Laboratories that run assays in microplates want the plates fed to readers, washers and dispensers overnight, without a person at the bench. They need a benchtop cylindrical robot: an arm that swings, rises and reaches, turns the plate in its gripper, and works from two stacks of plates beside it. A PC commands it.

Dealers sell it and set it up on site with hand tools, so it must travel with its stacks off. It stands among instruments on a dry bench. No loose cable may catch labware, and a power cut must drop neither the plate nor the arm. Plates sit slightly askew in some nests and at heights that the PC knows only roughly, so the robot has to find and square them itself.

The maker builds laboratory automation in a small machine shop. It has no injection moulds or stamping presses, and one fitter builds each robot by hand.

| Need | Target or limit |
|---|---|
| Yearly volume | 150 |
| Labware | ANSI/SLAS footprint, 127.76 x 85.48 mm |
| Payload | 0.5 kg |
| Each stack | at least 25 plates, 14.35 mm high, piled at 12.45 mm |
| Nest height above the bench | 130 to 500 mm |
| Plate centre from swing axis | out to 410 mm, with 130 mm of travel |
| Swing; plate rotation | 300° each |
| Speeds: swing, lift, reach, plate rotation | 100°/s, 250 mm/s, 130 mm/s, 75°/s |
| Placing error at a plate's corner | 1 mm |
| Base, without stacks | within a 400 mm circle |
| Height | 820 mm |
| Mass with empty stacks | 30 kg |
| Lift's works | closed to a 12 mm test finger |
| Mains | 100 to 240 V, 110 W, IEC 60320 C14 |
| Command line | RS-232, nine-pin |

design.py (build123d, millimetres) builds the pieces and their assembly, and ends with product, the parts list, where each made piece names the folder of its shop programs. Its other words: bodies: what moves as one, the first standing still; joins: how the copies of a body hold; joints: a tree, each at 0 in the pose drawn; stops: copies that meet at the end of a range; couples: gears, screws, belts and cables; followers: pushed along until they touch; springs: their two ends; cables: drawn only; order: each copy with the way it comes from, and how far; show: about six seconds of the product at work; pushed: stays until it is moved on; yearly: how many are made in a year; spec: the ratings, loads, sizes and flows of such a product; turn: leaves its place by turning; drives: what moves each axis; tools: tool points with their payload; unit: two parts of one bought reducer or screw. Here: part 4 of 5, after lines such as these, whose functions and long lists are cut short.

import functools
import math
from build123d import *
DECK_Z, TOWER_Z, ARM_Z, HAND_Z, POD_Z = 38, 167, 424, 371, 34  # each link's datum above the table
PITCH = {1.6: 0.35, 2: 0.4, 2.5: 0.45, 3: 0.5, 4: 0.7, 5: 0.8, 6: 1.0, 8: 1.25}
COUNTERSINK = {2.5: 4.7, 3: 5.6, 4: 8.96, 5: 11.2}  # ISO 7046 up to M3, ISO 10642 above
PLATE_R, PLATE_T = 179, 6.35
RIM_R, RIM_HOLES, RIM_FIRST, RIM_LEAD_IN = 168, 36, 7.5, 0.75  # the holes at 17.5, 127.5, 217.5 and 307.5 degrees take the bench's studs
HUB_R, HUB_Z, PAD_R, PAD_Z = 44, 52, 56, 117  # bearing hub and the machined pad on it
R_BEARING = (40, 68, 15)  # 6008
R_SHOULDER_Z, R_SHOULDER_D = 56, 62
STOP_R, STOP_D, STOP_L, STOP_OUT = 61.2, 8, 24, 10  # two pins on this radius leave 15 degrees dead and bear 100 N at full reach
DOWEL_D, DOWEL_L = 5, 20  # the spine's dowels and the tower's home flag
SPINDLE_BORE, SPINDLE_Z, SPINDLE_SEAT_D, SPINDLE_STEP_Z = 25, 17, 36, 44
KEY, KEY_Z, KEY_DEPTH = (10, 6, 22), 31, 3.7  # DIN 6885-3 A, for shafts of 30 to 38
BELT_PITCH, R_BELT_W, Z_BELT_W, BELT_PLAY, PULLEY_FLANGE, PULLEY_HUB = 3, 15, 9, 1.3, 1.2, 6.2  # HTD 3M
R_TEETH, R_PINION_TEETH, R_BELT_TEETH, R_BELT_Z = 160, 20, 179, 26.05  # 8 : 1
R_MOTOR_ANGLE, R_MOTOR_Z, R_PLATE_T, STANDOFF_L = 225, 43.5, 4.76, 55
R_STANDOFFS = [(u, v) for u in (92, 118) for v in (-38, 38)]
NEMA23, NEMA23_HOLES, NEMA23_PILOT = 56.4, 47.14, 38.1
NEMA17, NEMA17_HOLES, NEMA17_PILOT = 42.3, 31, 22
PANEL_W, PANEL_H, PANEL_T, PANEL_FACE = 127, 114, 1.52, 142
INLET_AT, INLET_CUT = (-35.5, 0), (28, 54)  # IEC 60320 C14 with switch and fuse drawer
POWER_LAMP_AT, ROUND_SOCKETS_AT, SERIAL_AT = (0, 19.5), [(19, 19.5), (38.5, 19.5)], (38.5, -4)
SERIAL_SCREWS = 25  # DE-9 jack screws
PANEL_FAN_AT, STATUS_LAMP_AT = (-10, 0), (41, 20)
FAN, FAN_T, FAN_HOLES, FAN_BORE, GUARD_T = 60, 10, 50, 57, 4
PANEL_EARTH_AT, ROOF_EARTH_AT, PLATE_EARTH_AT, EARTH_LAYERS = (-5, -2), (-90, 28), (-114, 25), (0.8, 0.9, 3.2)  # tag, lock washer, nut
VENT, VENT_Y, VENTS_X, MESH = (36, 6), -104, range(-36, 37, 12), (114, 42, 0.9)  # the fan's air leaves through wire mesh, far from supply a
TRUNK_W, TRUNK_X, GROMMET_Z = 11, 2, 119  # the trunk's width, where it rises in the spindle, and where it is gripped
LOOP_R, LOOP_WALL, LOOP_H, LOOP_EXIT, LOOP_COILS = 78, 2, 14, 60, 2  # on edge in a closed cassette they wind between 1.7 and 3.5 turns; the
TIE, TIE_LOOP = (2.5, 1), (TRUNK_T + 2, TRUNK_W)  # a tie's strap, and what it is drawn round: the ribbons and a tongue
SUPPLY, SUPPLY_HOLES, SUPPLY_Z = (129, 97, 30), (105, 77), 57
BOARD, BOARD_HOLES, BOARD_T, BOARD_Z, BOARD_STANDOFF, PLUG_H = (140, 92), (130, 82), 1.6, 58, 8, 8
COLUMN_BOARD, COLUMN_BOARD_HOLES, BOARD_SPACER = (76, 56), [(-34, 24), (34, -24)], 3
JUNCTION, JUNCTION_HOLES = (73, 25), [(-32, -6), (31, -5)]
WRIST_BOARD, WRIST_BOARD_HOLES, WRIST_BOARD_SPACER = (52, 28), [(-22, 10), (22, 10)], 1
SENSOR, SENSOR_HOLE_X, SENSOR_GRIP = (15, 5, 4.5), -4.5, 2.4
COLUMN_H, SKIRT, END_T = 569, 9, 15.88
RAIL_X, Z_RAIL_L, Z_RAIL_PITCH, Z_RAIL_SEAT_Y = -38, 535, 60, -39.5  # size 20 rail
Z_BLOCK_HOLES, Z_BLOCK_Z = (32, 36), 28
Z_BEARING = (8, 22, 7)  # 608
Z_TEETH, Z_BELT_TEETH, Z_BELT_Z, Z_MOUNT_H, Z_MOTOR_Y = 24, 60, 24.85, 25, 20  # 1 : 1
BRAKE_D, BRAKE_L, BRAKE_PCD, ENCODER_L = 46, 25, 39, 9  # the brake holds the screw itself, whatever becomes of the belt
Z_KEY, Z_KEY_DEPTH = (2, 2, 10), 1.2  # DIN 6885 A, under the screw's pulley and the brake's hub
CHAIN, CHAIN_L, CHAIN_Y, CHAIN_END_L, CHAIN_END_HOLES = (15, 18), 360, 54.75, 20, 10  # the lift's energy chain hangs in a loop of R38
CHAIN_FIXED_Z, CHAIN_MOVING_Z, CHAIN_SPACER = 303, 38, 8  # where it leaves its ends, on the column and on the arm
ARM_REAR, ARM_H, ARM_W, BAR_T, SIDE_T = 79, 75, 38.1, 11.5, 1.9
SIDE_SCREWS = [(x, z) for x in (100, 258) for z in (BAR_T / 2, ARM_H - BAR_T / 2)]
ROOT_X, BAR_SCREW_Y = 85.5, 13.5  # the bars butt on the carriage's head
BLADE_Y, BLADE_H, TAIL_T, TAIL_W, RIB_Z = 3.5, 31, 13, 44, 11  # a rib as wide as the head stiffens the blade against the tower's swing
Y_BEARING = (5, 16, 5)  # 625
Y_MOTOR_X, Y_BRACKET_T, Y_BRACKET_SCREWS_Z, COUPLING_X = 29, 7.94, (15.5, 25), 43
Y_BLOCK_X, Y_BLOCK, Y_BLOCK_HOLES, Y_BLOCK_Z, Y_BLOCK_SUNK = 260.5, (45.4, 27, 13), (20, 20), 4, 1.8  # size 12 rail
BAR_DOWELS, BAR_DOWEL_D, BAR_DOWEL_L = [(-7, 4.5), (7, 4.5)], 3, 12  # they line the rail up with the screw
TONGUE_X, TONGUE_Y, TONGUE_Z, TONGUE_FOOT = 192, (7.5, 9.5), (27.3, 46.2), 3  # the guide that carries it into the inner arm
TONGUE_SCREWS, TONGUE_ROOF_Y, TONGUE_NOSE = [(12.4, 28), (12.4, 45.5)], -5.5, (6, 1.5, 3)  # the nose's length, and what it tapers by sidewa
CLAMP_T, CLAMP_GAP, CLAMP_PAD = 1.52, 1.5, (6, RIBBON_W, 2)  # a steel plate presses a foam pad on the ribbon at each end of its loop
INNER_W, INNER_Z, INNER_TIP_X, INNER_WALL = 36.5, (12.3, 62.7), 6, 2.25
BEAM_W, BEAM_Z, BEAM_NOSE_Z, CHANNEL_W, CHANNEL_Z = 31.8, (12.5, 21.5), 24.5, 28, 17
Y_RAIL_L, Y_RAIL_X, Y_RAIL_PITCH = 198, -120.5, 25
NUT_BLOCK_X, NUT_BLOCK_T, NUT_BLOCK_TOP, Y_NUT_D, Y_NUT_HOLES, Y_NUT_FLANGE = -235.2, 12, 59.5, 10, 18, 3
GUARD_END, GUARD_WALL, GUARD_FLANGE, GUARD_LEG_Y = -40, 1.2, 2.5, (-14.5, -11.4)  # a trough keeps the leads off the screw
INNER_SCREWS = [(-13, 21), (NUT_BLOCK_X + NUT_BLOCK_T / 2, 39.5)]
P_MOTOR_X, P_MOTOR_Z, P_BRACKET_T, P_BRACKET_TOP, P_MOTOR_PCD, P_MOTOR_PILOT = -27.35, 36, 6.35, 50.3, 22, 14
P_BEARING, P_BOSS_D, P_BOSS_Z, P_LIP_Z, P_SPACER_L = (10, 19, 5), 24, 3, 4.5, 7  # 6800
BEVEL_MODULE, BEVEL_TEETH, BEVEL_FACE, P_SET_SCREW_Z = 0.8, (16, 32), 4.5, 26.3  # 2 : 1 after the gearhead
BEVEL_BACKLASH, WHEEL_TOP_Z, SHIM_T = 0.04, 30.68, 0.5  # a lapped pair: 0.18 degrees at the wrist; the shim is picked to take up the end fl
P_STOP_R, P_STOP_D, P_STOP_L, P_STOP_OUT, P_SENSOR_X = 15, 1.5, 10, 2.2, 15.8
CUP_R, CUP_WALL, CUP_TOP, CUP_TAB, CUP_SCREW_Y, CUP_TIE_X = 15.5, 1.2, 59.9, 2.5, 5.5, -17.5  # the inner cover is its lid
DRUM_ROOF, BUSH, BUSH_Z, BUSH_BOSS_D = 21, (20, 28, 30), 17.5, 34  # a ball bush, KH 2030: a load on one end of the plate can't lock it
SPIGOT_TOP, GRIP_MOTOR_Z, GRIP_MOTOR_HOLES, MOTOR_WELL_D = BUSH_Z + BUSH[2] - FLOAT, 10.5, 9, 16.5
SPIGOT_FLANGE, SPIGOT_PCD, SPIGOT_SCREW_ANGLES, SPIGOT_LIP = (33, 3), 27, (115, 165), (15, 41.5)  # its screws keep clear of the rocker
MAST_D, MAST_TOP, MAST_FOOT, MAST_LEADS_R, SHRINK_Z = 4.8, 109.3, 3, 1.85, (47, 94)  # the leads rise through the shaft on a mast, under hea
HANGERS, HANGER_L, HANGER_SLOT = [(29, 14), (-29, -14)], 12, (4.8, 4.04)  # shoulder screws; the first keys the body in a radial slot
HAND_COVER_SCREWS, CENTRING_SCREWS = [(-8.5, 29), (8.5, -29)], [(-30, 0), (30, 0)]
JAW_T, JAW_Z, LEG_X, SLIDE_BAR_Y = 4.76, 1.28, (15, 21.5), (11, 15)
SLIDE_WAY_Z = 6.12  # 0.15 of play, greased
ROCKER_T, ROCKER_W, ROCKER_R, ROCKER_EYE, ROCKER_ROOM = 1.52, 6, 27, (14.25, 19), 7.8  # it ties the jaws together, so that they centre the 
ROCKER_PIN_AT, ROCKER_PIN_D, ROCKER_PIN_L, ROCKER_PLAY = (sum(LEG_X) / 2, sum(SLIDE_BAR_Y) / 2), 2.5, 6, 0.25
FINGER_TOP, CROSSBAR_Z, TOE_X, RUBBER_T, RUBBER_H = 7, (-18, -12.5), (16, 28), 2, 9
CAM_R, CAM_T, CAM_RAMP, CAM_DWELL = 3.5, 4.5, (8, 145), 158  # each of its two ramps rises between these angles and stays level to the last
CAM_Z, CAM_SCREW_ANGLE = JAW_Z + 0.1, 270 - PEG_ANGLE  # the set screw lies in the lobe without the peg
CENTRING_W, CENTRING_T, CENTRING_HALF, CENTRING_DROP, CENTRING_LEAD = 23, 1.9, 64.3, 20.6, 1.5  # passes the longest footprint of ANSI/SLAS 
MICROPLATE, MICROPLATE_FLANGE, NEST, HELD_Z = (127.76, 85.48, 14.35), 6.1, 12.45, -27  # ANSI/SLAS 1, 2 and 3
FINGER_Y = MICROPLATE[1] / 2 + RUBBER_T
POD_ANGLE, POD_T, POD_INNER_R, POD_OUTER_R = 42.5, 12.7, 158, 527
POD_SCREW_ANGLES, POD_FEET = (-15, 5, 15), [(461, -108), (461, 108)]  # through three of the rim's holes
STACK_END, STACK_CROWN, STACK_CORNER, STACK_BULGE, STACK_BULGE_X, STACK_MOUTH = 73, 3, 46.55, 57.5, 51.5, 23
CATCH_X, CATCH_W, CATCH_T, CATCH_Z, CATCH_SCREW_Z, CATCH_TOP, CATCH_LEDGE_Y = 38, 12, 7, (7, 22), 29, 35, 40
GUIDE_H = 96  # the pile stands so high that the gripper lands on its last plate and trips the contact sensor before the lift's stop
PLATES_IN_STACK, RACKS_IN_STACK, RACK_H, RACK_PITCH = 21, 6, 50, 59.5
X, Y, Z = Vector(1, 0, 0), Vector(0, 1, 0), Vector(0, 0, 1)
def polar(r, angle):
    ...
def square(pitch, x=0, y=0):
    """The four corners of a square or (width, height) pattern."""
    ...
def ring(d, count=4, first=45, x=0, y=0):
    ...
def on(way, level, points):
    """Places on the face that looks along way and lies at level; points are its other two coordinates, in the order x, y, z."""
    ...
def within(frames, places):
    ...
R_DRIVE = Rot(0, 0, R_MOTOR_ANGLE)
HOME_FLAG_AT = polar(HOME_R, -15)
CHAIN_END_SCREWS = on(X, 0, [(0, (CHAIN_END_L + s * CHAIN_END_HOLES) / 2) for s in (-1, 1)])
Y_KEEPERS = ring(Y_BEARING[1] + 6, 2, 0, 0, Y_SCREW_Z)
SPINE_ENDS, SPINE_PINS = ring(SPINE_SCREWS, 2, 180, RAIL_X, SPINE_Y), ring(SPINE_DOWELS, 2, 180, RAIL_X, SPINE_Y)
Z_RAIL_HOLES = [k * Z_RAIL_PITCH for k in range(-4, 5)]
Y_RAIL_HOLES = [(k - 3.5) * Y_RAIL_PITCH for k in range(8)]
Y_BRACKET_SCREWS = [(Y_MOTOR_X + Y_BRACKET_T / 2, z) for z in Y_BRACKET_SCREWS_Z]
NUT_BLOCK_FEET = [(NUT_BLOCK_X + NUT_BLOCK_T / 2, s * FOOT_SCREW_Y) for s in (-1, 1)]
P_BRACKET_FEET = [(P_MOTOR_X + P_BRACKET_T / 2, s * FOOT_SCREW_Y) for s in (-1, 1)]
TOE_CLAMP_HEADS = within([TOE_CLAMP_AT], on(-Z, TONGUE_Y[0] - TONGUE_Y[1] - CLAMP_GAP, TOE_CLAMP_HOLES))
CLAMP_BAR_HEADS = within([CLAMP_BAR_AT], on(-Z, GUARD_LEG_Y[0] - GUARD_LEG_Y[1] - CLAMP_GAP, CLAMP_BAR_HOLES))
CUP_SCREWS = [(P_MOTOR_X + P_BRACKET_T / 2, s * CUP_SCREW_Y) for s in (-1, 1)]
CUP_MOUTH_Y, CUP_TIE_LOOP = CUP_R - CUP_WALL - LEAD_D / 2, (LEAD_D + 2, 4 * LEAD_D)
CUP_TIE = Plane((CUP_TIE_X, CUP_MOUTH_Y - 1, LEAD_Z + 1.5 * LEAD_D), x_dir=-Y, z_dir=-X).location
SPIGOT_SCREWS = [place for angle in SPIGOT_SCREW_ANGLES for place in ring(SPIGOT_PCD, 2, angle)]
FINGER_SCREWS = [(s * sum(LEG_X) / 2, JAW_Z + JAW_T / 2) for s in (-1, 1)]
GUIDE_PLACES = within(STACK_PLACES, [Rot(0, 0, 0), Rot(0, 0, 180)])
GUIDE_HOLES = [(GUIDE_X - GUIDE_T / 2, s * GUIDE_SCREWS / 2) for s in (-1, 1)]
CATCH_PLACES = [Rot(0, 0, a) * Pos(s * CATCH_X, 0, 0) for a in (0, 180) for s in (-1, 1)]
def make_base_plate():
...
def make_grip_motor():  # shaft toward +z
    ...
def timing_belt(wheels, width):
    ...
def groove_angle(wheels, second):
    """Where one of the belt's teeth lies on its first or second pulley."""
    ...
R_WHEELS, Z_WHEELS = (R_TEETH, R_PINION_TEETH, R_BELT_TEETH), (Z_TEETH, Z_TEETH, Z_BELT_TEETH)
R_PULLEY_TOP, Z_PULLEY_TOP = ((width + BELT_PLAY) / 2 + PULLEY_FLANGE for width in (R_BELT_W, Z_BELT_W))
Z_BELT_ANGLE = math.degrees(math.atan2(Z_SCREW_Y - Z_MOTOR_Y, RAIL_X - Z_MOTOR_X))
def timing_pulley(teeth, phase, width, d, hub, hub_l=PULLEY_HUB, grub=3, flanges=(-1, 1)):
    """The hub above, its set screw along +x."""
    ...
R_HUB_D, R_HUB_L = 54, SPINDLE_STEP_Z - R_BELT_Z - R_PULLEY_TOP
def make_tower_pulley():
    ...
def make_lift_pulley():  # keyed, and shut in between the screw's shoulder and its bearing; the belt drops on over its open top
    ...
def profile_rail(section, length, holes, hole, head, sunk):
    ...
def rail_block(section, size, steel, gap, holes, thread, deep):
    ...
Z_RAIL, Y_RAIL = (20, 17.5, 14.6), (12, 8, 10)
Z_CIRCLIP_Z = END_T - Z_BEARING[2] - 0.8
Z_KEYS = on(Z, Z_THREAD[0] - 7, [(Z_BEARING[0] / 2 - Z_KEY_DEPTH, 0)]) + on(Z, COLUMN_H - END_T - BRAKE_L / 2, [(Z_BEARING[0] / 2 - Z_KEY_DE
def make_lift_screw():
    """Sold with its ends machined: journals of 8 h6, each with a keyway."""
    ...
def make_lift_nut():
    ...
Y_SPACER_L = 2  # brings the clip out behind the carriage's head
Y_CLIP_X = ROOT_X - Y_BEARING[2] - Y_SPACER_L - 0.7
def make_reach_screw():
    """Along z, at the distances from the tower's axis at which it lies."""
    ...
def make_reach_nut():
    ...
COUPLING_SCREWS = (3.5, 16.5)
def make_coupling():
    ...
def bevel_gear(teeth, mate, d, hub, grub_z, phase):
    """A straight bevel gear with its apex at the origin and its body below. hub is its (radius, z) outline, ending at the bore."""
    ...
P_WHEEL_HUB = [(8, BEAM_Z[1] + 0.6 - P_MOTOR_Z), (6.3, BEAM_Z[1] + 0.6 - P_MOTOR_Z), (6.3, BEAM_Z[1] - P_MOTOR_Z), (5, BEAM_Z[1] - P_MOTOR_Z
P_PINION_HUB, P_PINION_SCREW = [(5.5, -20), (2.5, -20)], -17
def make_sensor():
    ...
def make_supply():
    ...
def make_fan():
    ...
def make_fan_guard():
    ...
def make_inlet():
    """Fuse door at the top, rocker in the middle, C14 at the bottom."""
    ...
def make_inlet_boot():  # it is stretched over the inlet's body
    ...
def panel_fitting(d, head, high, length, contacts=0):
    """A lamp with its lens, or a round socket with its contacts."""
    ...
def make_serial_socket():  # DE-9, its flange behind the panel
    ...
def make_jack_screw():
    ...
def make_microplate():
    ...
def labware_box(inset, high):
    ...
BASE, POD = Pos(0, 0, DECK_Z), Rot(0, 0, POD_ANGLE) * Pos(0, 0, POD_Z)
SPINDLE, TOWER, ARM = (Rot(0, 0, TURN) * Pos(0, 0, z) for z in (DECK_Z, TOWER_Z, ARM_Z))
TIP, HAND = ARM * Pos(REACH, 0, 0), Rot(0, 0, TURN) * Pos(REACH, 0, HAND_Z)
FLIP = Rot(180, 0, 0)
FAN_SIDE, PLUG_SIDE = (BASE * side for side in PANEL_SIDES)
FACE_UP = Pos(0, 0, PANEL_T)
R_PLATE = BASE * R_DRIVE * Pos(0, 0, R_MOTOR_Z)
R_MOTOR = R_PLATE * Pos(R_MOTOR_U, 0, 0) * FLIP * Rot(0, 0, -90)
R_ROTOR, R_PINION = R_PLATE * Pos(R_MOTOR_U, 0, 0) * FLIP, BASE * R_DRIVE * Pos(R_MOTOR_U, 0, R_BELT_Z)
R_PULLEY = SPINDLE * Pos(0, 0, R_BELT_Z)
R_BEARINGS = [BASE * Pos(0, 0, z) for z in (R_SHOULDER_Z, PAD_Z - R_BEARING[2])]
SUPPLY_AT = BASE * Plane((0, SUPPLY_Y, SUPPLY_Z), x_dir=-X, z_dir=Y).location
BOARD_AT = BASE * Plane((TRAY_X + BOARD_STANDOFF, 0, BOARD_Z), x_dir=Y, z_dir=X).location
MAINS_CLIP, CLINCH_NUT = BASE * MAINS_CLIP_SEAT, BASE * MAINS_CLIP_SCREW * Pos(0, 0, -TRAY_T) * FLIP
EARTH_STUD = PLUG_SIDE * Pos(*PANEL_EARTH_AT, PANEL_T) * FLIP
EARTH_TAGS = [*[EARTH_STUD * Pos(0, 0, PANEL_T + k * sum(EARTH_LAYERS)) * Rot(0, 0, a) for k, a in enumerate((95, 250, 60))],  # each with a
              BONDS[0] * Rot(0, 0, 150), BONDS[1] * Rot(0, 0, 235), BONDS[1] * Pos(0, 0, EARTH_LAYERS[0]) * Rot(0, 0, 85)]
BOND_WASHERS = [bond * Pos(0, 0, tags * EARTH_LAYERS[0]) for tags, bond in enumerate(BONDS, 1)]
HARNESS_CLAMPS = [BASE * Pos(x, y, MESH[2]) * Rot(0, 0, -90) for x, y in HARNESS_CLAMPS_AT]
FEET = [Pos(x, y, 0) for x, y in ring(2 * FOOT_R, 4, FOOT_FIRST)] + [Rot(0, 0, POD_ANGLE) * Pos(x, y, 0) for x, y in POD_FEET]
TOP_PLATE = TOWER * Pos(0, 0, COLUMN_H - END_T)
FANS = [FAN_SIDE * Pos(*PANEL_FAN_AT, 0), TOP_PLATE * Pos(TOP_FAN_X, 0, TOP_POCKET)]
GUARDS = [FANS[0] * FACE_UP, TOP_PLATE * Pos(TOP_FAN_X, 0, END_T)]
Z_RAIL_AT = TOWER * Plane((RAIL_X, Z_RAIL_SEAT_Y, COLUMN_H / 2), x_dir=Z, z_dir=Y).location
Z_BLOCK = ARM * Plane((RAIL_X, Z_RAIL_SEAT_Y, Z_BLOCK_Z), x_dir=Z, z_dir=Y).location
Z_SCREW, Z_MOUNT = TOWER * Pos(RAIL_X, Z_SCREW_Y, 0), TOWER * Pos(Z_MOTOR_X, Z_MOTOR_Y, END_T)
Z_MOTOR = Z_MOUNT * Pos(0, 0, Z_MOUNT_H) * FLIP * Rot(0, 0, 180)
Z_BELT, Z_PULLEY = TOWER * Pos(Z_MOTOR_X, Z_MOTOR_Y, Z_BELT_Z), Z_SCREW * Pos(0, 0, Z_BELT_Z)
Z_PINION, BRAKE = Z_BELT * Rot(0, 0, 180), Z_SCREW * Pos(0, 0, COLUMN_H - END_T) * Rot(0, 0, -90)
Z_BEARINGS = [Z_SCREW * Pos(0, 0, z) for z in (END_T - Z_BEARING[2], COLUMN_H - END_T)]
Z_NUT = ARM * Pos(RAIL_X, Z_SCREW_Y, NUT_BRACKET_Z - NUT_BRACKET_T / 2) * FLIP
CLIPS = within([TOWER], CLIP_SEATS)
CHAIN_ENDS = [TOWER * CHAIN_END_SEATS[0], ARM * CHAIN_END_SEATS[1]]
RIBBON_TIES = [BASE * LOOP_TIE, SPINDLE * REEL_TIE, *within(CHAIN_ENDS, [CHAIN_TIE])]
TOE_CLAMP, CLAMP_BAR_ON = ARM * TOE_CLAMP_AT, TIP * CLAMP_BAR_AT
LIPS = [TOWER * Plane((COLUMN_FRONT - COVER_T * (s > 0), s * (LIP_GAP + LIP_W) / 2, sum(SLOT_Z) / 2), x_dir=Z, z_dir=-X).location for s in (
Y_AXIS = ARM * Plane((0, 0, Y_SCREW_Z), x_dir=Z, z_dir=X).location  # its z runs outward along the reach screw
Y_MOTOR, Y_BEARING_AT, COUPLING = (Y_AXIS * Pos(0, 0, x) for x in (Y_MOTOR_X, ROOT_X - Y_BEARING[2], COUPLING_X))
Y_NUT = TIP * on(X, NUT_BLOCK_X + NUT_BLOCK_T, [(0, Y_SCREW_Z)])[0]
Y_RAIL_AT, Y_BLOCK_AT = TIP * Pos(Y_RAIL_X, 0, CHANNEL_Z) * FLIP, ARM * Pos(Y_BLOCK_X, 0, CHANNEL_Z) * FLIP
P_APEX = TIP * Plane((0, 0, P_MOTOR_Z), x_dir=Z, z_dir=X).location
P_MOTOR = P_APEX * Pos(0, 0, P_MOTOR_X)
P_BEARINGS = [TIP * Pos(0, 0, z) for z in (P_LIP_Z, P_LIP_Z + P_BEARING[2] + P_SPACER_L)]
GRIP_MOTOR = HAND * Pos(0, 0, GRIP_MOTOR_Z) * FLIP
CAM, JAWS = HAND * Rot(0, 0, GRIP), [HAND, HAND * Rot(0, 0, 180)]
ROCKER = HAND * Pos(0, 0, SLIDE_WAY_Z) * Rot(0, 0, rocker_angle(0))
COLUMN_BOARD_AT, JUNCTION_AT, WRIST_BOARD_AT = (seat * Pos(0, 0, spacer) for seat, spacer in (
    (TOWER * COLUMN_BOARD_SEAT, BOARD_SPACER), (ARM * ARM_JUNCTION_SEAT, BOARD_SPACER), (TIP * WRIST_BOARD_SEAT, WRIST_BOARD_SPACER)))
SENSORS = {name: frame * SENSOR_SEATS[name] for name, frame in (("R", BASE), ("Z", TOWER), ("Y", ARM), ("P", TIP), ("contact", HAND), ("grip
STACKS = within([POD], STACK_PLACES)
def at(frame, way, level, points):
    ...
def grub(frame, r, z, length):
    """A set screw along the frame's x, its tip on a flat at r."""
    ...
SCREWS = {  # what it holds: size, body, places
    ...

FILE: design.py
    "left side": ("ISO7046 M3x6", "carriage", at(ARM, Y, ARM_W / 2 + SIDE_T, SIDE_SCREWS)),
    "right side": ("ISO7046 M3x6", "carriage", at(ARM, -Y, -ARM_W / 2 - SIDE_T, SIDE_SCREWS)),
    "reach motor": ("ISO4762 M3x12", "carriage", at(Y_MOTOR, Z, Y_BRACKET_T, square(NEMA17_HOLES))),
    "reach bracket": ("ISO4762 M4x25", "carriage", at(ARM, Y, BLADE_Y - 4.4, Y_BRACKET_SCREWS)),
    "reach bearing": ("ISO7380 M4x6", "carriage", at(ARM, X, ROOT_X, Y_KEEPERS)),
    "coupling to motor": ("ISO4026 M3x6", "reach screw", grub(COUPLING, 2, COUPLING_SCREWS[0], 6)),
    "coupling to screw": ("ISO4026 M3x6", "reach screw", grub(COUPLING, 2, COUPLING_SCREWS[1], 6)),
    "reach block": ("ISO7380 M3x5", "carriage", at(ARM, -Z, Y_BLOCK_SUNK, square(Y_BLOCK_HOLES, Y_BLOCK_X))),
    "ribbon guide": ("ISO7046 M2.5x8", "carriage", at(ARM, X, ROOT_X + TONGUE_FOOT, TONGUE_SCREWS)),
    "toe clamp": ("ISO7046 M2.5x5", "carriage", within([ARM], TOE_CLAMP_HEADS)),
    "clamp bar": ("ISO7046 M2.5x6", "inner arm", within([TIP], CLAMP_BAR_HEADS)),
    "lead cup": ("ISO7380 M2.5x8", "inner arm", at(TIP, Z, P_BRACKET_TOP + CUP_TAB, CUP_SCREWS)),
    "spigot": ("ISO7046 M2.5x6", "gripper", at(HAND, Z, GRIP_MOTOR_Z + SPIGOT_FLANGE[1], SPIGOT_SCREWS)),
    "arm junction": ("ISO4762 M2.5x10", "carriage", at(JUNCTION_AT, Z, BOARD_T, JUNCTION_HOLES)),
    "reach rail": ("ISO4762 M3x8", "inner arm", at(Y_RAIL_AT, Z, Y_RAIL[1] - 4.5, [(x, 0) for x in Y_RAIL_HOLES])),
    "nut block": ("ISO7046 M3x8", "inner arm", at(TIP, -Z, CHANNEL_Z, NUT_BLOCK_FEET)),
    "reach nut": ("ISO4762 M3x12", "inner arm", at(Y_NUT, Z, Y_NUT_FLANGE + GUARD_FLANGE, ring(Y_NUT_HOLES, 2, 0))),
    "wrist bracket": ("ISO7046 M3x10", "inner arm", at(TIP, -Z, CHANNEL_Z, P_BRACKET_FEET)),
    "wrist motor": ("ISO7380 M3x10", "inner arm", at(P_MOTOR, Z, P_BRACKET_T, ring(P_MOTOR_PCD, 4, 0))),
    "wrist board": ("ISO7380 M2.5x6", "inner arm", at(WRIST_BOARD_AT, Z, BOARD_T, WRIST_BOARD_HOLES)),
    "inner cover left": ("ISO7046 M3x6", "inner arm", at(TIP, Y, INNER_W / 2, INNER_SCREWS)),
    "inner cover right": ("ISO7046 M3x6", "inner arm", at(TIP, -Y, -INNER_W / 2, INNER_SCREWS)),
    "bevel pinion": ("ISO4026 M3x3", "wrist pinion", grub(P_APEX, 2, P_PINION_SCREW, 3)),
    "bevel wheel": ("ISO4026 M3x8", "wrist", grub(TIP, P_BEARING[0] / 2 - 0.5, P_SET_SCREW_Z, 8)),  # it stands out as the wrist's home flag
    "grip motor": ("ISO4762 M1.6x3", "gripper", at(HAND, -Z, SLIDE_WAY_Z + 2.4, ring(GRIP_MOTOR_HOLES, 2, 0))),
    "cam": ("ISO4026 M2x6", "cam", grub(CAM * CAM_SCREW, 1, CAM_Z + CAM_T / 2, 6)),
    "gripper cover": ("ISO7380 M3x6", "gripper", at(HAND, -Z, 0, HAND_COVER_SCREWS)),
    "centring plate": ("ISO7046 M3x8", "gripper", at(HAND, -Z, -CENTRING_T, CENTRING_SCREWS)),
    "left finger": ("ISO7046 M2.5x10", "left jaw", at(JAWS[0], Y, FINGER_Y + JAW_T, FINGER_SCREWS)),
    "right finger": ("ISO7046 M2.5x10", "right jaw", at(JAWS[1], Y, FINGER_Y + JAW_T, FINGER_SCREWS)),
    **{f"sensor {name}": ("ISO4762 M2x6", body, at(SENSORS[name], Z, SENSOR_GRIP, [(SENSOR_HOLE_X, 0)]))
       for name, body in zip(SENSORS, ("base", "tower", "carriage", "inner arm", "gripper"))},
    "sensor grip": ("ISO4762 M2x8", "gripper", at(SENSORS["grip"], Z, SENSOR[2], [(SENSOR_HOLE_X, 0)])),
    "stack base": ("ISO4762 M5x16", "base", at(POD, Z, DECK_Z - POD_Z, [polar(RIM_R, a) for a in POD_SCREW_ANGLES])),
    "guide blocks": ("ISO4762 M5x25", "base", within([POD], within(GUIDE_PLACES, on(-Z, -POD_T, GUIDE_HOLES)))),
    **{f"catch {k + 1}": ("ISO7046 M3x10", "base", at(place, Y, STACK_BULGE, [(0, CATCH_SCREW_Z)])) for k, place in enumerate(within(STACKS, CATCH_PLACES))},
}
SCREW_KINDS = {"ISO4762": "Cap screw", "ISO7380": "Button screw", "ISO10642": "Countersunk screw", "ISO7046": "Flush screw", "ISO4026": "Set screw"}


def screws(size):
    return [place * screw(size) for kind, _, places in SCREWS.values() if kind == size for place in places]


def each(places, piece):
    return [place * piece for place in places]


if __name__ == "__main__":
    nema23, shaft23 = stepper_case(NEMA23, 56, NEMA23_HOLES, 5.1, NEMA23_PILOT, 1.6, 6.35), motor_shaft(6.35, 21, 18)
    nut8, nut3, sensor, clip = hexagon_nut(8, 13, 6.8), hexagon_nut(3, 5.5, 2.4), make_sensor(), make_cable_clip()
    assembly = Compound(children=[
        BASE * make_base_plate(),  # Base plate-1
        BASE * make_base_housing(),  # Base housing-1
        *each(FEET, make_foot_stud()),  # Levelling foot
        *each(FEET, make_foot_pad()),  # Foot pad
        *each([foot * Pos(0, 0, (DECK_Z - PLATE_T if k < 4 else POD_Z - POD_T) - 6.8) for k, foot in enumerate(FEET)], nut8),  # Foot nut
        *each([FAN_SIDE * FACE_UP, PLUG_SIDE * FACE_UP], make_panel_frame()),  # Panel frame
        FAN_SIDE * make_fan_panel(),  # Fan panel-1
        PLUG_SIDE * make_connector_panel(),  # Connector panel-1
        *each(FANS, make_fan()),  # Fan
        *each(GUARDS, make_fan_guard()),  # Fan guard
        *each(within(FANS, on(-Z, -FAN_T, square(FAN_HOLES))), nut3),  # Fan nut
        FAN_SIDE * Pos(*STATUS_LAMP_AT, PANEL_T) * panel_fitting(16, 21, 1.5, 20),  # Status lamp-1
        FAN_SIDE * Pos(*STATUS_LAMP_AT, -3) * hexagon_nut(16, 19, 3),  # Status lamp nut-1
        PLUG_SIDE * Pos(*INLET_AT, PANEL_T) * make_inlet(),  # Mains inlet-1
        PLUG_SIDE * Pos(*INLET_AT, PANEL_T) * make_inlet_boot(),  # Inlet boot-1
        PLUG_SIDE * Pos(*POWER_LAMP_AT, PANEL_T) * panel_fitting(10, 12, 4, 18),  # Power lamp-1
        PLUG_SIDE * Pos(*ROUND_SOCKETS_AT[0], PANEL_T) * panel_fitting(10, 13, 1.5, 16, 7),  # Pendant socket-1
        PLUG_SIDE * Pos(*ROUND_SOCKETS_AT[1], PANEL_T) * panel_fitting(10, 13, 1.5, 16, 4),  # Vision socket-1
        *each(at(PLUG_SIDE, -Z, 0, [POWER_LAMP_AT, *ROUND_SOCKETS_AT]), hexagon_nut(10, 12, 2.5)),  # Panel nut
        PLUG_SIDE * Pos(*SERIAL_AT, 0) * make_serial_socket(),  # Serial socket-1
        *each(at(PLUG_SIDE, Z, PANEL_T, ring(SERIAL_SCREWS, 2, 0, *SERIAL_AT)), make_jack_screw()),  # Jack screw
        BASE * make_electronics_tray(),  # Electronics tray-1
        BASE * make_supply_bracket(),  # Supply bracket-1
        BASE * make_mains_barrier(),  # Mains barrier-1
        CLINCH_NUT * make_clinch_nut(),  # Clinch nut-1
        MAINS_CLIP * make_mains_clip(),  # Mains clip-1
        BASE * make_loop_tray(),  # Loop tray-1
        BASE * Pos(0, 0, LOOP_H) * make_loop_lid(),  # Loop lid-1
        SPINDLE * make_loop_hub(),  # Loop hub-1
        *each(RIBBON_TIES, cable_tie(*TIE_LOOP)),  # Ribbon tie
        SUPPLY_AT * make_supply(),  # Power supply-1
        *each(at(BOARD_AT, Z, -BOARD_STANDOFF, square(BOARD_HOLES)), sleeve(4.2, 3, BOARD_STANDOFF)),  # Board standoff
        BOARD_AT * make_controller_board(),  # Controller board-1
        EARTH_STUD * dowel(4, 20),  # Earth stud-1
        *each(EARTH_TAGS, make_earth_tag()),  # Earth tag
        *each(within(EARTH_TAGS[:3], [Pos(0, 0, EARTH_LAYERS[0])]) + BOND_WASHERS, circlip(4.1, 7.6, EARTH_LAYERS[1], 0.5)),  # Earth lock washer
        *each(within(EARTH_TAGS[:3], [Pos(0, 0, sum(EARTH_LAYERS[:2]))]), hexagon_nut(4, 7, EARTH_LAYERS[2])),  # Earth nut
        BASE * Pos(0, VENT_Y, 0) * make_vent_mesh(),  # Vent mesh-1
        *each(HARNESS_CLAMPS, make_harness_clamp()),  # Harness clamp
        *each(R_BEARINGS, outer_ring(*R_BEARING)),  # Tower bearing outer
        *each(R_BEARINGS, inner_ring(*R_BEARING)),  # Tower bearing inner
        R_BEARINGS[0] * Pos(0, 0, R_BEARING[2]) * make_tower_bearing_spacer(),  # Tower bearing spacer-1
        R_BEARINGS[0] * Pos(0, 0, R_BEARING[2]) * make_tower_inner_spacer(),  # Tower inner spacer-1
        BASE * Pos(0, 0, PAD_Z) * make_bearing_retainer(),  # Bearing retainer-1
        *each([BASE * Pos(-STOP_R, 0, PAD_Z + STOP_OUT - STOP_L), TOWER * Pos(STOP_R, 0, -STOP_OUT)], dowel(STOP_D, STOP_L)),  # Tower stop pin
        TOWER * Pos(*HOME_FLAG_AT, -6.5) * dowel(DOWEL_D, DOWEL_L),  # Tower flag pin-1
        SPINDLE * make_spindle(),  # Spindle-1
        SPINDLE * Pos(0, 0, R_SHOULDER_Z) * make_lock_nut(),  # Spindle nut-1
        SPINDLE * Pos(SPINDLE_SEAT_D / 2 - KEY_DEPTH, 0, KEY_Z) * parallel_key(*KEY),  # Key-1
        SPINDLE * Pos(0, 0, GROMMET_Z) * make_trunk_grommet(),  # Trunk grommet-1
        R_PULLEY * make_tower_pulley(),  # Tower pulley-1
        *each(at(R_PLATE, Z, STANDOFF_L, R_STANDOFFS), hexagon_standoff(5, 8, STANDOFF_L)),  # Motor standoff
        R_PLATE * make_tower_motor_plate(),  # Tower motor plate-1
        R_MOTOR * nema23,  # Tower motor-1
        R_MOTOR * motor_can(30, -56, ENCODER_L),  # Tower encoder-1
        R_ROTOR * shaft23,  # Tower motor shaft-1
        R_PINION * timing_pulley(R_PINION_TEETH, groove_angle(R_WHEELS, True), R_BELT_W, 6.35, 14),  # Tower pinion-1
        BASE * R_DRIVE * Pos(0, 0, R_BELT_Z) * timing_belt(R_WHEELS, R_BELT_W),  # Tower belt-1
        SENSORS["R"] * sensor,  # Tower home sensor-1
        SENSORS["Z"] * sensor,  # Lift home sensor-1
        SENSORS["Y"] * sensor,  # Reach home sensor-1
        SENSORS["P"] * sensor,  # Wrist home sensor-1
        SENSORS["contact"] * sensor,  # Contact sensor-1
        SENSORS["grip"] * Pos(0, 0, SENSOR[2]) * FLIP * sensor,  # Grip sensor-1
        TOWER * make_column_foot_plate(),  # Column foot plate-1
        TOWER * Pos(0, 0, END_T) * make_spine(),  # Spine-1
        *each([TOWER * Pos(x, y, z - DOWEL_L / 2) for z in (END_T, COLUMN_H - END_T) for x, y in SPINE_PINS], dowel(DOWEL_D, DOWEL_L)),  # Spine dowel
        TOP_PLATE * make_column_top_plate(),  # Column top plate-1
        TOWER * make_left_column_cover(),  # Left column cover-1
        TOWER * make_right_column_cover(),  # Right column cover-1
        *each(LIPS, make_slot_lip()),  # Slot lip
        *each(CLIPS, clip),  # Cable clip
        TOWER * make_chain_plate(),  # Chain plate-1
        *each(within([CHAIN_ENDS[0] * Pos(-CHAIN_SPACER, 0, 0)], CHAIN_END_SCREWS), sleeve(6, 3.2, CHAIN_SPACER)),  # Chain spacer
        *each(CHAIN_ENDS, make_chain_end()),  # Chain end
        COLUMN_BOARD_AT * make_column_board(),  # Column board-1
        Z_RAIL_AT * profile_rail(Z_RAIL, Z_RAIL_L, Z_RAIL_HOLES, 6, 9.5, 8.5),  # Lift rail-1
        Z_BLOCK * rail_block(Z_RAIL, (77.5, 44, 30), 50.5, 4.6, Z_BLOCK_HOLES[::-1], 5, 6),  # Lift block-1
        Z_SCREW * make_lift_screw(),  # Lift screw-1
        Z_NUT * make_lift_nut(),  # Lift nut-1
        *each(Z_BEARINGS, outer_ring(*Z_BEARING)),  # Lift bearing outer
        *each(Z_BEARINGS, inner_ring(*Z_BEARING)),  # Lift bearing inner
        Z_SCREW * Pos(0, 0, Z_CIRCLIP_Z) * circlip(7.6, 11, 0.8, 1.5),  # Lift circlip-1
        *each(within([Z_SCREW], Z_KEYS), parallel_key(*Z_KEY)),  # Lift key
        Z_PULLEY * make_lift_pulley(),  # Lift pulley-1
        Z_MOUNT * make_lift_motor_mount(),  # Lift motor mount-1
        Z_MOTOR * nema23,  # Lift motor-1
        BRAKE * make_lift_brake(),  # Lift brake-1
        BRAKE * make_lift_encoder(),  # Lift encoder-1
        Z_SCREW * Pos(0, 0, COLUMN_H - END_T - BRAKE_L + 3.5) * make_brake_hub(),  # Brake hub-1
        Z_MOTOR * shaft23,  # Lift motor shaft-1
        Z_PINION * timing_pulley(Z_TEETH, groove_angle(Z_WHEELS, False) + Z_BELT_ANGLE + 180, Z_BELT_W, 6.35, 16, flanges=[1]),  # Lift pinion-1
        Z_BELT * Rot(0, 0, Z_BELT_ANGLE) * timing_belt(Z_WHEELS, Z_BELT_W),  # Lift belt-1
        ARM * make_carriage(),  # Carriage-1
        ARM * make_lift_nut_bracket(),  # Lift nut bracket-1
        ARM * make_reach_motor_bracket(),  # Reach motor bracket-1
        Y_MOTOR * stepper_case(NEMA17, 34, NEMA17_HOLES, 3, NEMA17_PILOT, 2, 5),  # Reach motor-1
        Y_MOTOR * motor_can(30, -34, ENCODER_L),  # Reach encoder-1
        Y_MOTOR * motor_shaft(5, 24, 15),  # Reach motor shaft-1
        COUPLING * make_coupling(),  # Coupling-1
        Y_AXIS * make_reach_screw(),  # Reach screw-1

        Y_NUT * make_reach_nut(),  # Reach nut-1
        Y_BEARING_AT * outer_ring(*Y_BEARING),  # Reach bearing outer-1
        Y_BEARING_AT * inner_ring(*Y_BEARING),  # Reach bearing inner-1
        Y_AXIS * Pos(0, 0, Y_CLIP_X) * circlip(4, 8.4, 0.7, 3.3),  # Reach clip-1
        Y_BEARING_AT * Pos(0, 0, -Y_SPACER_L) * sleeve(8, Y_BEARING[0] + 0.05, Y_SPACER_L),  # Reach spacer-1
        *each(at(COLUMN_BOARD_AT, Z, -BOARD_SPACER, COLUMN_BOARD_HOLES) + at(JUNCTION_AT, Z, -BOARD_SPACER, JUNCTION_HOLES), sleeve(5, 2.7, BOARD_SPACER)),  # Board spacer
        JUNCTION_AT * make_junction_board(),  # Junction board-1
        ARM * make_ribbon_guide(),  # Ribbon guide-1
        TOE_CLAMP * make_toe_clamp(),  # Toe clamp-1
        CLAMP_BAR_ON * make_clamp_bar(),  # Clamp bar-1
        *each([TOE_CLAMP * Pos(CLAMP_PAD[0] / 2 + 0.5, 0, 0) * FLIP, CLAMP_BAR_ON * FLIP], make_clamp_pad()),  # Clamp pad
        *each(at(ARM, X, ARM_REAR + 0.5, BAR_DOWELS), dowel(BAR_DOWEL_D, BAR_DOWEL_L)),  # Bar dowel
        ARM * make_arm_bottom_bar(),  # Arm bottom bar-1
        ARM * make_arm_top_bar(),  # Arm top bar-1
        ARM * Pos(0, ARM_W / 2, 0) * make_left_side_plate(),  # Left side plate-1
        ARM * Pos(0, -ARM_W / 2, 0) * make_right_side_plate(),  # Right side plate-1
        Y_RAIL_AT * profile_rail(Y_RAIL, Y_RAIL_L, Y_RAIL_HOLES, 3.5, 6, 4.5),  # Reach rail-1
        Y_BLOCK_AT * rail_block(Y_RAIL, Y_BLOCK, 32.4, 3, Y_BLOCK_HOLES, 3, 3.5),  # Reach block-1
        TIP * make_inner_beam(),  # Inner beam-1
        TIP * make_screw_guard(),  # Screw guard-1
        *each(at(WRIST_BOARD_AT, Z, -WRIST_BOARD_SPACER, WRIST_BOARD_HOLES), sleeve(5, 2.7, WRIST_BOARD_SPACER)),  # Wrist board spacer
        WRIST_BOARD_AT * make_wrist_board(),  # Wrist board-1
        TIP * make_reach_nut_block(),  # Reach nut block-1
        TIP * make_inner_cover(),  # Inner cover-1
        TIP * make_wrist_motor_bracket(),  # Wrist motor bracket-1
        TIP * make_lead_cup(),  # Lead cup-1
        TIP * CUP_TIE * cable_tie(*CUP_TIE_LOOP),  # Lead tie-1
        P_MOTOR * make_wrist_motor(),  # Wrist motor-1
        P_MOTOR * Rot(0, 0, 180) * motor_can(22, -60, ENCODER_L),  # Wrist encoder-1
        P_MOTOR * motor_shaft(5, 16, 12),  # Wrist motor shaft-1
        P_APEX * bevel_gear(*BEVEL_TEETH, 5, P_PINION_HUB, P_PINION_SCREW, 180 / BEVEL_TEETH[0]),  # Bevel pinion-1
        TIP * Pos(0, 0, P_MOTOR_Z) * bevel_gear(*BEVEL_TEETH[::-1], P_BEARING[0], P_WHEEL_HUB, P_SET_SCREW_Z - P_MOTOR_Z, 0),  # Bevel wheel-1
        *each(P_BEARINGS, outer_ring(*P_BEARING)),  # Wrist bearing outer
        *each(P_BEARINGS, inner_ring(*P_BEARING)),  # Wrist bearing inner
        P_BEARINGS[0] * Pos(0, 0, P_BEARING[2]) * make_wrist_bearing_spacer(),  # Wrist bearing spacer-1
        TIP * Pos(P_STOP_R, 0, BEAM_Z[0] - P_STOP_OUT) * dowel(P_STOP_D, P_STOP_L),  # Wrist stop pin-1
        HAND * make_wrist_shaft(),  # Wrist shaft-1
        HAND * make_lead_mast(),  # Lead mast-1
        HAND * Pos(0, 0, SHRINK_Z[0]) * sleeve(MAST_D + 0.5, MAST_D - 0.08, SHRINK_Z[1] - SHRINK_Z[0]),  # Cable sleeve-1
        HAND * Pos(0, 0, CIRCLIP_Z - SHIM_T) * sleeve(16, P_BEARING[0] + 0.05, SHIM_T),  # Wrist shim-1
        HAND * Pos(0, 0, CIRCLIP_Z) * circlip(9.6, 13.5, 1, 1.5),  # Wrist circlip-1
        HAND * make_gripper_housing(),  # Gripper housing-1
        HAND * Pos(0, 0, BUSH_Z) * sleeve(BUSH[1], BUSH[0] + 0.04, BUSH[2]),  # Float bush-1
        HAND * make_float_spigot(),  # Float spigot-1
        *each(at(HAND, Z, DRUM_ROOF, HANGERS), make_shoulder_screw()),  # Shoulder screw
        HAND * make_floating_body(),  # Floating body-1
        GRIP_MOTOR * make_grip_motor(),  # Grip motor-1
        CAM * CAM_SCREW * Pos(0, 0, GRIP_MOTOR_Z) * FLIP * motor_shaft(3, 10, 9),  # Grip motor shaft-1
        CAM * Pos(0, 0, CAM_Z) * make_grip_cam(),  # Grip cam-1
        *each(JAWS, make_jaw_slide()),  # Jaw slide
        *each(within(JAWS, [Pos(*ROCKER_PIN_AT, SLIDE_WAY_Z + ROCKER_T - ROCKER_PIN_L)]), dowel(ROCKER_PIN_D, ROCKER_PIN_L)),  # Rocker pin
        ROCKER * make_jaw_rocker(),  # Jaw rocker-1
        *each(within(JAWS, on(Y, SLIDE_BAR_Y[1], [(0, JAW_Z + JAW_T / 2)])), make_jaw_spring()),  # Jaw spring
        *each(JAWS, make_finger()),  # Finger
        *each(within(JAWS, on(-Y, FINGER_Y, [(s * sum(TOE_X) / 2, HELD_Z + RUBBER_H / 2) for s in (-1, 1)])), make_finger_insert()),  # Finger insert
        HAND * make_gripper_cover(),  # Gripper cover-1
        HAND * make_centring_plate(),  # Centring plate-1
        POD * make_stack_base(),  # Stack base-1
        *each(within([POD], GUIDE_PLACES), make_guide_block()),  # Guide block
        *each(STACKS, make_stack()),  # Stack
        *each(within(STACKS, CATCH_PLACES), make_stack_catch()),  # Stack catch
        *each([HAND * Pos(0, 0, HELD_Z)] + [STACKS[0] * Pos(0, 0, GUIDE_H + NEST * k) for k in range(PLATES_IN_STACK)], make_microplate()),  # Microplate
        *each([STACKS[1] * Pos(0, 0, GUIDE_H + RACK_PITCH * k) for k in range(RACKS_IN_STACK)], labware_box(0, RACK_H)),  # Tip rack
        *each([STACKS[1] * Pos(0, 0, GUIDE_H + RACK_PITCH * k + RACK_H) for k in range(RACKS_IN_STACK)], labware_box(8, RACK_PITCH - RACK_H)),  # Tip tray
        *screws("ISO10642 M4x12"),  # Countersunk screw M4x12
        *screws("ISO10642 M5x16"),  # Countersunk screw M5x16
        *screws("ISO4026 M2x6"),  # Set screw M2x6
        *screws("ISO4026 M3x3"),  # Set screw M3x3
        *screws("ISO4026 M3x4"),  # Set screw M3x4
        *screws("ISO4026 M3x6"),  # Set screw M3x6
        *screws("ISO4026 M3x8"),  # Set screw M3x8
        *screws("ISO4026 M4x6"),  # Set screw M4x6
        *screws("ISO4762 M1.6x3"),  # Cap screw M1.6x3
        *screws("ISO4762 M2x6"),  # Cap screw M2x6
        *screws("ISO4762 M2x8"),  # Cap screw M2x8
        *screws("ISO4762 M2.5x10"),  # Cap screw M2.5x10
        *screws("ISO4762 M2.5x16"),  # Cap screw M2.5x16
        *screws("ISO4762 M3x8"),  # Cap screw M3x8
        *screws("ISO4762 M3x10"),  # Cap screw M3x10
        *screws("ISO4762 M3x12"),  # Cap screw M3x12
        *screws("ISO4762 M3x30"),  # Cap screw M3x30
        *screws("ISO4762 M4x8"),  # Cap screw M4x8
        *screws("ISO4762 M4x10"),  # Cap screw M4x10
        *screws("ISO4762 M4x14"),  # Cap screw M4x14
        *screws("ISO4762 M4x25"),  # Cap screw M4x25
        *screws("ISO4762 M5x12"),  # Cap screw M5x12
        *screws("ISO4762 M5x16"),  # Cap screw M5x16
        *screws("ISO4762 M5x25"),  # Cap screw M5x25
        *screws("ISO4762 M6x20"),  # Cap screw M6x20
        *screws("ISO7046 M2.5x5"),  # Flush screw M2.5x5
        *screws("ISO7046 M2.5x6"),  # Flush screw M2.5x6
        *screws("ISO7046 M2.5x8"),  # Flush screw M2.5x8
        *screws("ISO7046 M2.5x10"),  # Flush screw M2.5x10
        *screws("ISO7046 M3x6"),  # Flush screw M3x6
        *screws("ISO7046 M3x8"),  # Flush screw M3x8
        *screws("ISO7046 M3x10"),  # Flush screw M3x10
        *screws("ISO7046 M3x12"),  # Flush screw M3x12
        *screws("ISO7046 M3x14"),  # Flush screw M3x14
        *screws("ISO7046 M3x20"),  # Flush screw M3x20
        *screws("ISO7380 M2.5x6"),  # Button screw M2.5x6
        *screws("ISO7380 M2.5x8"),  # Button screw M2.5x8
        *screws("ISO7380 M3x4"),  # Button screw M3x4
        *screws("ISO7380 M3x5"),  # Button screw M3x5
        *screws("ISO7380 M3x6"),  # Button screw M3x6
        *screws("ISO7380 M3x8"),  # Button screw M3x8
        *screws("ISO7380 M3x10"),  # Button screw M3x10
        *screws("ISO7380 M4x6"),  # Button screw M4x6
        *screws("ISO7380 M4x8"),  # Button screw M4x8
        *screws("ISO7380 M4x10"),  # Button screw M4x10
        *screws("ISO7380 M4x14"),  # Button screw M4x14
        *screws("ISO7380 M4x20"),  # Button screw M4x20
        *screws("ISO7380 M5x45"),  # Button screw M5x45
    ])


# ================================================================ the product
def made(material, finish, **more):
    return {"material": material, "finish": finish, **more}


def bought(name, material, finish, grams, *threads, **more):
    return {"bought": name, "material": material, "finish": finish, "grams": grams, **({"threads": list(threads)} if threads else {}), **more}


def thread(male, d, start, end, pitch=None):
    return {"male": male, "d": d, "pitch": pitch or PITCH[d], "from": list(start), "to": list(end)}


def tapped(d, points, top, bottom):
    return [thread(False, d, (x, y, top), (x, y, bottom)) for x, y in points]


def hub_thread(d, inside, outside, z):
    return thread(False, d, (inside / 2, 0, z), (outside / 2, 0, z))


def screw_piece(size):
    if not size.startswith("ISO7046"):
        return {"bought": size}
    d, length = map(float, size.split()[1][1:].split("x"))
    return bought(f"countersunk screw, cross recess, ISO 7046 {size.split()[1]}", "stainless steel 304", "dark grey steel", round(0.1 + 0.005 * d * d * length, 2),
                  thread(True, d, (0, 0, (d - COUNTERSINK[d]) / 2), (0, 0, -length)))


def screw_name(size):
    return f"{SCREW_KINDS[size.split()[0]]} {size.split()[1]}"


AL, WHITE, BLACK, BRIGHT = "aluminium 6061-T6", "#f1f1ee paint", "#232227 anodised", "aluminium"
MADE = {
    "Base plate": made(AL, "#3b3a42 paint"), "Base housing": made("aluminium A356", WHITE),
    "Panel frame": made("aluminium 5052-H32", BRIGHT), "Fan panel": made("aluminium 5052-H32", BRIGHT), "Connector panel": made("aluminium 5052-H32", BRIGHT),
    "Electronics tray": made("aluminium 5052-H32", BRIGHT), "Supply bracket": made("aluminium 5052-H32", BRIGHT), "Chain plate": made("aluminium 5052-H32", BRIGHT),
    **{name: made("FR4", "green plastic") for name in ("Controller board", "Column board", "Junction board", "Wrist board")},
    **{name: made("PA12", "grey plastic") for name in ("Loop tray", "Loop hub", "Ribbon guide", "Screw guard", "Lead cup", "Lead mast")}, "Jaw rocker": made("stainless steel 430", "stainless steel"),
    "Mains barrier": made("aluminium 5052-H32", BRIGHT), "Loop lid": made("aluminium 5052-H32", BRIGHT), "Float spigot": made("bearing steel 100Cr6", "ground steel"),
    "Toe clamp": made("stainless steel 304", "stainless steel"), "Clamp bar": made("stainless steel 304", "stainless steel"), "Clamp pad": made("foam", "black rubber"),
    "Spindle": made("steel C45", "blackened steel", threads=[thread(True, 40, (0, 0, SPINDLE_STEP_Z), (0, 0, R_SHOULDER_Z), 1.5)]),
    "Tower bearing spacer": made(AL, BRIGHT), "Tower inner spacer": made(AL, BRIGHT), "Bearing retainer": made("mild steel S235", "blackened steel"), "Tower motor plate": made("mild steel S235", "zinc steel"),
    "Column foot plate": made(AL, BRIGHT), "Column top plate": made(AL, WHITE), "Spine": made(AL, BLACK),
    "Left column cover": made("steel DC01", WHITE), "Right column cover": made("steel DC01", WHITE), "Slot lip": made("aluminium 5052-H32", BLACK),
    "Lift motor mount": made(AL, BRIGHT), "Carriage": made("aluminium 7075-T6", WHITE), "Lift nut bracket": made(AL, BRIGHT), "Reach motor bracket": made(AL, BRIGHT),
    "Arm bottom bar": made(AL, WHITE), "Arm top bar": made(AL, WHITE), "Left side plate": made("aluminium 5052-H32", WHITE), "Right side plate": made("aluminium 5052-H32", WHITE),
    "Inner beam": made(AL, BRIGHT), "Inner cover": made(AL, WHITE), "Reach nut block": made(AL, BRIGHT), "Wrist motor bracket": made(AL, BRIGHT),
    "Wrist bearing spacer": made(AL, BRIGHT), "Wrist shaft": made("stainless steel 303", "stainless steel"), "Gripper housing": made(AL, BRIGHT), "Floating body": made(AL, BRIGHT),
    "Grip cam": made("brass C360", "brass"), "Jaw slide": made(AL, BLACK), "Finger": made(AL, BLACK), "Finger insert": made("rubber CR", "black rubber"),
    "Jaw spring": made("spring steel", "steel"), "Gripper cover": made("stainless steel 304", "stainless steel"), "Centring plate": made("aluminium 5052-H32", BRIGHT),
    "Stack base": made(AL, "#2c2b32 paint"), "Guide block": made("acetal (POM)", "black plastic"), "Stack": made("aluminium 6063-T6", BLACK), "Stack catch": made("acetal (POM)", "black plastic"),
}
R_STEPPER = "stepper motor NEMA 23, 56 x 56, 1.2 N m, 2 A, with 1000-line index encoder"
Z_STEPPER = "stepper motor NEMA 23, 56 x 56, 1.2 N m, 2 A"
Z_BRAKE = "spring-applied brake 0.5 N m, 24 V 7 W, 46 x 25, keyed hub 8, with 1000-line index encoder"
Y_STEPPER = "stepper motor NEMA 17, 42 x 34, 0.26 N m, 1 A, with 1000-line index encoder"
P_STEPPER = "stepper motor NEMA 11, 28 x 32, 0.06 N m, 0.67 A, with 14:1 low-backlash (15 arcmin) planetary gearhead and index encoder"
GRIP_GEARMOTOR = "micro metal gear motor 10 x 12, high power, 12 V, 380:1, 85 rpm, 0.12 N m, 0.75 A stalled, with magnetic encoder"
Z_GUIDE, Y_GUIDE = "profile rail and carriage 20, standard, 535 long, 17.8 kN", "profile rail and carriage miniature 12, long, 198 long, 3.72 kN"
Z_LEAD_SCREW, Y_LEAD_SCREW = "lead screw 12.7 x 25.4 lead, ends machined, with anti-backlash nut", "lead screw 6.35 x 12.7 lead, end machined, with flanged nut"
PROXIMITY = "inductive proximity sensor 15 x 5 x 4.5, NPN, 5 to 24 V, 2.5 mm"
FOOT = "levelling foot M8 x 26, base 26, rubber pad"
BOUGHT = {
    "Levelling foot": bought(FOOT, "steel", "brass", 34, thread(True, 8, (0, 0, 14), (0, 0, 40))), "Foot pad": bought(FOOT, "rubber", "black rubber", 2),
    "Foot nut": {"bought": "ISO4032 M8", "finish": "brass"}, "Fan nut": {"bought": "ISO4032 M3"}, "Earth nut": {"bought": "ISO4032 M4"},
    "Earth lock washer": bought("spring lock washer M4, DIN 127 B, 4.1 x 7.6 x 0.9", "spring steel", "zinc steel", 0.2),
    "Cable sleeve": bought("heat-shrink sleeve 6.4, thin wall, 47 long", "PVC", "black plastic", 0.3, flexible=True),
    **{name: bought("cable tie 2.5 x 100, nylon, 80 N", "PA6", "white plastic", 0.3, flexible=True) for name in ("Ribbon tie", "Lead tie")},
    "Mains clip": bought("nylon P-clip 5 mm, 10 wide, M4", "PA6", "black plastic", 0.6), "Clinch nut": {"bought": "CLINCH M4"},
    "Fan": bought("axial fan 60 x 60 x 10, 24 V 1.7 W", "PBT", "black plastic", 28), "Fan guard": bought("fan guard 60 x 60, plastic", "PA6", "black plastic", 8),
    "Status lamp": bought("panel lamp 16 mm, flat lens, LED, 24 V DC 15 mA", "PC", "#6e3a26 plastic", 8, thread(True, 16, (0, 0, 0), (0, 0, -20), 1)),
    "Status lamp nut": bought("lock nut M16 x 1", "brass", "nickel", 3, thread(False, 16, (0, 0, 0), (0, 0, 3), 1)),
    "Power lamp": bought("panel lamp 10 mm, LED, 24 V DC 15 mA, red", "PC", "#7a1020 plastic", 4, thread(True, 10, (0, 0, 0), (0, 0, -18), 0.75)),
    "Pendant socket": bought("push-pull panel socket, 7 contacts, 30 V 2 A", "brass", "chrome", 9, thread(True, 10, (0, 0, 0), (0, 0, -16), 0.75)),
    "Vision socket": bought("push-pull panel socket, 4 contacts, 30 V 2 A", "brass", "chrome", 9, thread(True, 10, (0, 0, 0), (0, 0, -16), 0.75)),
    "Panel nut": bought("lock nut M10 x 0.75, 12 across flats", "brass", "nickel", 1, thread(False, 10, (0, 0, 0), (0, 0, 2.5), 0.75)),
    "Serial socket": bought("D-sub socket DE-9, solder cups, threaded flange", "steel", "nickel", 7, *tapped(3, ring(SERIAL_SCREWS, 2, 0), 0, -3)),
    "Jack screw": bought("D-sub jack screw M3 x 5", "brass", "nickel", 0.7, thread(True, 3, (0, 0, 0), (0, 0, -5))),
    "Mains inlet": bought("IEC C14 power entry module, snap-in, with two-pole switch and two 2 A slow fuses, 250 V", "PA6", "black plastic", 40),
    "Inlet boot": bought("insulating boot for a power entry module, 250 V", "rubber", "black rubber", 7),
    "Vent mesh": bought("woven wire mesh, 1.5 aperture, 0.45 wire, cut 114 x 42", "stainless steel 304", "stainless steel", 7),
    "Trunk grommet": bought("split cable grommet 25 x 12, for flat cables of 11 x 4.4", "rubber", "black rubber", 6),
    "Chain end": bought(f"end bracket with tie tongue of an energy chain, 12 x 10.5 inside, R38, {CHAIN_L} long", "PA6", "black plastic", 3),
    "Chain spacer": bought("spacer sleeve M3 x 8", "aluminium", BRIGHT, 0.4), "Wrist board spacer": bought("spacer sleeve M2.5 x 1, nylon", "PA6", "white plastic", 0.02),
    "Power supply": bought("enclosed power supply 24 V 108 W, 4.5 A, 129 x 97 x 30, with terminal cover", "aluminium", BRIGHT, 340, *tapped(3, square(SUPPLY_HOLES), 0, 3)),
    "Board standoff": {"bought": "STANDOFF M3x8"}, "Earth stud": {"bought": "STUD M4x20"}, "Earth tag": bought("ring terminal M4, crimp", "copper", "yellow plastic", 1),
    "Board spacer": bought("spacer sleeve M2.5 x 3, nylon", "PA6", "white plastic", 0.05), "Cable clip": bought("nylon clip for flat cables of 11 x 4.4, 10 wide, M4", "PA6", "black plastic", 0.6),
    "Harness clamp": bought("flat harness clamp 27 x 7, nylon, foam lined, M4", "PA6", "white plastic", 3),
    **{f"{name} sensor": bought(f"{PROXIMITY}, {kind}", "PBT", "orange plastic", 2) for name, kind in (
        *((name, "top sensing, flush, all metals") for name in ("Tower home", "Lift home", "Reach home", "Contact")), ("Grip", "top sensing, steel only"), ("Wrist home", "side sensing, steel only"))},
    "Tower bearing outer": bought("ball bearing 6008-2RS, 40 x 68 x 15", "bearing steel", "ground steel", 120), "Tower bearing inner": bought("ball bearing 6008-2RS, 40 x 68 x 15", "bearing steel", "ground steel", 72),
    **{f"{name} bearing {side}": {"bought": f"BEARING {size}"} for name, size in (("Lift", 608), ("Reach", 625), ("Wrist", 6800)) for side in ("outer", "inner")},
    "Tower stop pin": {"bought": "ISO2338 8x24"}, "Tower flag pin": {"bought": "ISO2338 5x20"}, "Spine dowel": {"bought": "ISO2338 5x20"}, "Bar dowel": {"bought": "ISO2338 3x12"}, "Rocker pin": {"bought": "ISO2338 2.5x6"},
    "Wrist stop pin": bought("hardened dowel pin ISO 8734 1.5 x 10", "bearing steel", "ground steel", 0.14),
    "Spindle nut": bought("bearing lock nut KM 8, M40 x 1.5, self-locking", "steel", "blackened steel", 85, thread(False, 40, (0, 0, 0), (0, 0, -9), 1.5)),
    "Key": bought("parallel key, low, DIN 6885-3 A 10 x 6 x 22", "steel C45", "steel", 9), "Lift key": bought("parallel key A 2 x 2 x 10", "steel C45", "steel", 0.3),
    "Motor standoff": bought("hexagon standoff M5 x 55, male and female", "steel", "zinc steel", 23, thread(True, 5, (0, 0, 0), (0, 0, 8)), thread(False, 5, (0, 0, -STANDOFF_L), (0, 0, 12 - STANDOFF_L))),
    "Tower motor": bought(R_STEPPER, "steel", "black paint", 694), "Tower encoder": bought(R_STEPPER, "PC", "grey plastic", 15), "Tower motor shaft": bought(R_STEPPER, "stainless steel 303", "ground steel", 6),
    "Tower pulley": bought("timing pulley HTD 3M, 160 teeth, 15 mm belt, bore 36, keyway 10 x 2.5 to DIN 6885-3", "aluminium 6061", BRIGHT, 380,
                           hub_thread(4, SPINDLE_SEAT_D + 2 * (KEY[1] - KEY_DEPTH), R_HUB_D, R_PULLEY_TOP + R_HUB_L / 2)),
    "Tower pinion": bought("timing pulley HTD 3M, 20 teeth, 15 mm belt, bore 6.35", "aluminium 6061", BRIGHT, 13, hub_thread(3, 6.35, 14, R_PULLEY_TOP + PULLEY_HUB / 2)),
    "Tower belt": bought("timing belt HTD 3M, 15 wide, endless, 537 long, 179 teeth", "rubber", "black rubber", 19, flexible=True),
    "Lift rail": bought(Z_GUIDE, "bearing steel", "ground steel", 1180), "Lift block": bought(Z_GUIDE, "bearing steel", "ground steel", 300, *tapped(5, square(Z_BLOCK_HOLES[::-1]), 30, 24)),
    "Lift screw": bought(Z_LEAD_SCREW, "stainless steel 303", "stainless steel", 450), "Lift nut": bought(Z_LEAD_SCREW, "acetal (POM)", "black plastic", 11),
    "Lift circlip": bought("external circlip DIN 471 8 x 0.8", "spring steel", "blackened steel", 0.2, flexible=True),
    "Lift pulley": bought("timing pulley HTD 3M, 24 teeth, 9 mm belt, one flange, bore 8, keyway 2", "aluminium 6061", BRIGHT, 11),
    "Lift pinion": bought("timing pulley HTD 3M, 24 teeth, 9 mm belt, one flange, bore 6.35", "aluminium 6061", BRIGHT, 14, hub_thread(3, 6.35, 16, Z_PULLEY_TOP + PULLEY_HUB / 2)),
    "Lift belt": bought("timing belt HTD 3M, 9 wide, endless, 180 long, 60 teeth", "rubber", "black rubber", 3.5, flexible=True),
    "Lift motor": bought(Z_STEPPER, "steel", "black paint", 694), "Lift motor shaft": bought(Z_STEPPER, "stainless steel 303", "ground steel", 6),
    "Lift brake": bought(Z_BRAKE, "steel", "zinc steel", 195), "Brake hub": bought(Z_BRAKE, "steel", "steel", 25), "Lift encoder": bought(Z_BRAKE, "PC", "grey plastic", 15),
    "Reach motor": bought(Y_STEPPER, "steel", "black paint", 216, *tapped(3, square(NEMA17_HOLES), 0, -4.5)),
    "Reach encoder": bought(Y_STEPPER, "PC", "grey plastic", 14), "Reach motor shaft": bought(Y_STEPPER, "stainless steel 303", "ground steel", 4),
    "Coupling": bought("beam coupling 16 x 20, bores 5 and 5, 0.5 N m", "aluminium 7075", BRIGHT, 9, *[hub_thread(3, 5, 16, z) for z in COUPLING_SCREWS]),
    "Reach screw": bought(Y_LEAD_SCREW, "stainless steel 303", "stainless steel", 42), "Reach nut": bought(Y_LEAD_SCREW, "acetal (POM)", "black plastic", 2),
    "Reach clip": {"bought": "DIN6799 4"}, "Reach spacer": bought("spacer ring 5 x 8 x 2, ground", "steel", "ground steel", 0.5),
    "Reach rail": bought(Y_GUIDE, "bearing steel", "ground steel", 129), "Reach block": bought(Y_GUIDE, "bearing steel", "ground steel", 54, *tapped(3, square(Y_BLOCK_HOLES), 13, 9.5)),
    "Wrist motor": bought(P_STEPPER, "steel", "black paint", 190, *tapped(3, ring(P_MOTOR_PCD, 4, 0), 0, -5)),
    "Wrist encoder": bought(P_STEPPER, "PC", "grey plastic", 8), "Wrist motor shaft": bought(P_STEPPER, "stainless steel 303", "ground steel", 3),
    "Bevel pinion": bought("bevel gear module 0.8, 16 teeth, bore 5, lapped with its wheel", "steel C45", "blackened steel", 6, hub_thread(3, 5, 11, P_PINION_SCREW)),
    "Bevel wheel": bought("bevel gear module 0.8, 32 teeth, bore 10, lapped with its pinion", "brass", "brass", 17, hub_thread(3, 10, 16, P_SET_SCREW_Z - P_MOTOR_Z)),
    "Wrist circlip": bought("external circlip DIN 471 10 x 1", "spring steel", "blackened steel", 0.4, flexible=True),
    "Wrist shim": bought("shim ring 10 x 16 x 0.5, steel, DIN 988", "steel", "steel", 0.5),
    "Float bush": bought("compact linear ball bush KH 2030, 20 x 28 x 30, without seals, 1.2 kN", "bearing steel", "steel", 33),
    "Shoulder screw": bought("precision shoulder screw 4 x 12, thread M3 x 4", "steel", "blackened steel", 2, thread(True, 3, (0, 0, 0), (0, 0, 4))),
    "Grip motor": bought(GRIP_GEARMOTOR, "steel", "zinc steel", 10, *tapped(1.6, ring(GRIP_MOTOR_HOLES, 2, 0), 0, -1.5)), "Grip motor shaft": bought(GRIP_GEARMOTOR, "steel", "steel", 1),
    "Microplate": bought("microplate ANSI/SLAS, 127.76 x 85.48 x 14.35", "PS", "white plastic", 50, prop=True),
    "Tip rack": bought("pipette tip rack on the microplate's footprint", "PP", "#4fae8c plastic", 70, prop=True),
    "Tip tray": bought("tray of 96 pipette tips", "PP", "white plastic", 30, prop=True),
    **{screw_name(size): screw_piece(size) for size, _, _ in SCREWS.values()},
}


def copies(name, first, last=None):
    return [f"{name}-{k}" for k in range(first, (last or first) + 1)]


def one(*names):
    return [name if name[-1].isdigit() else f"{name}-1" for name in names]
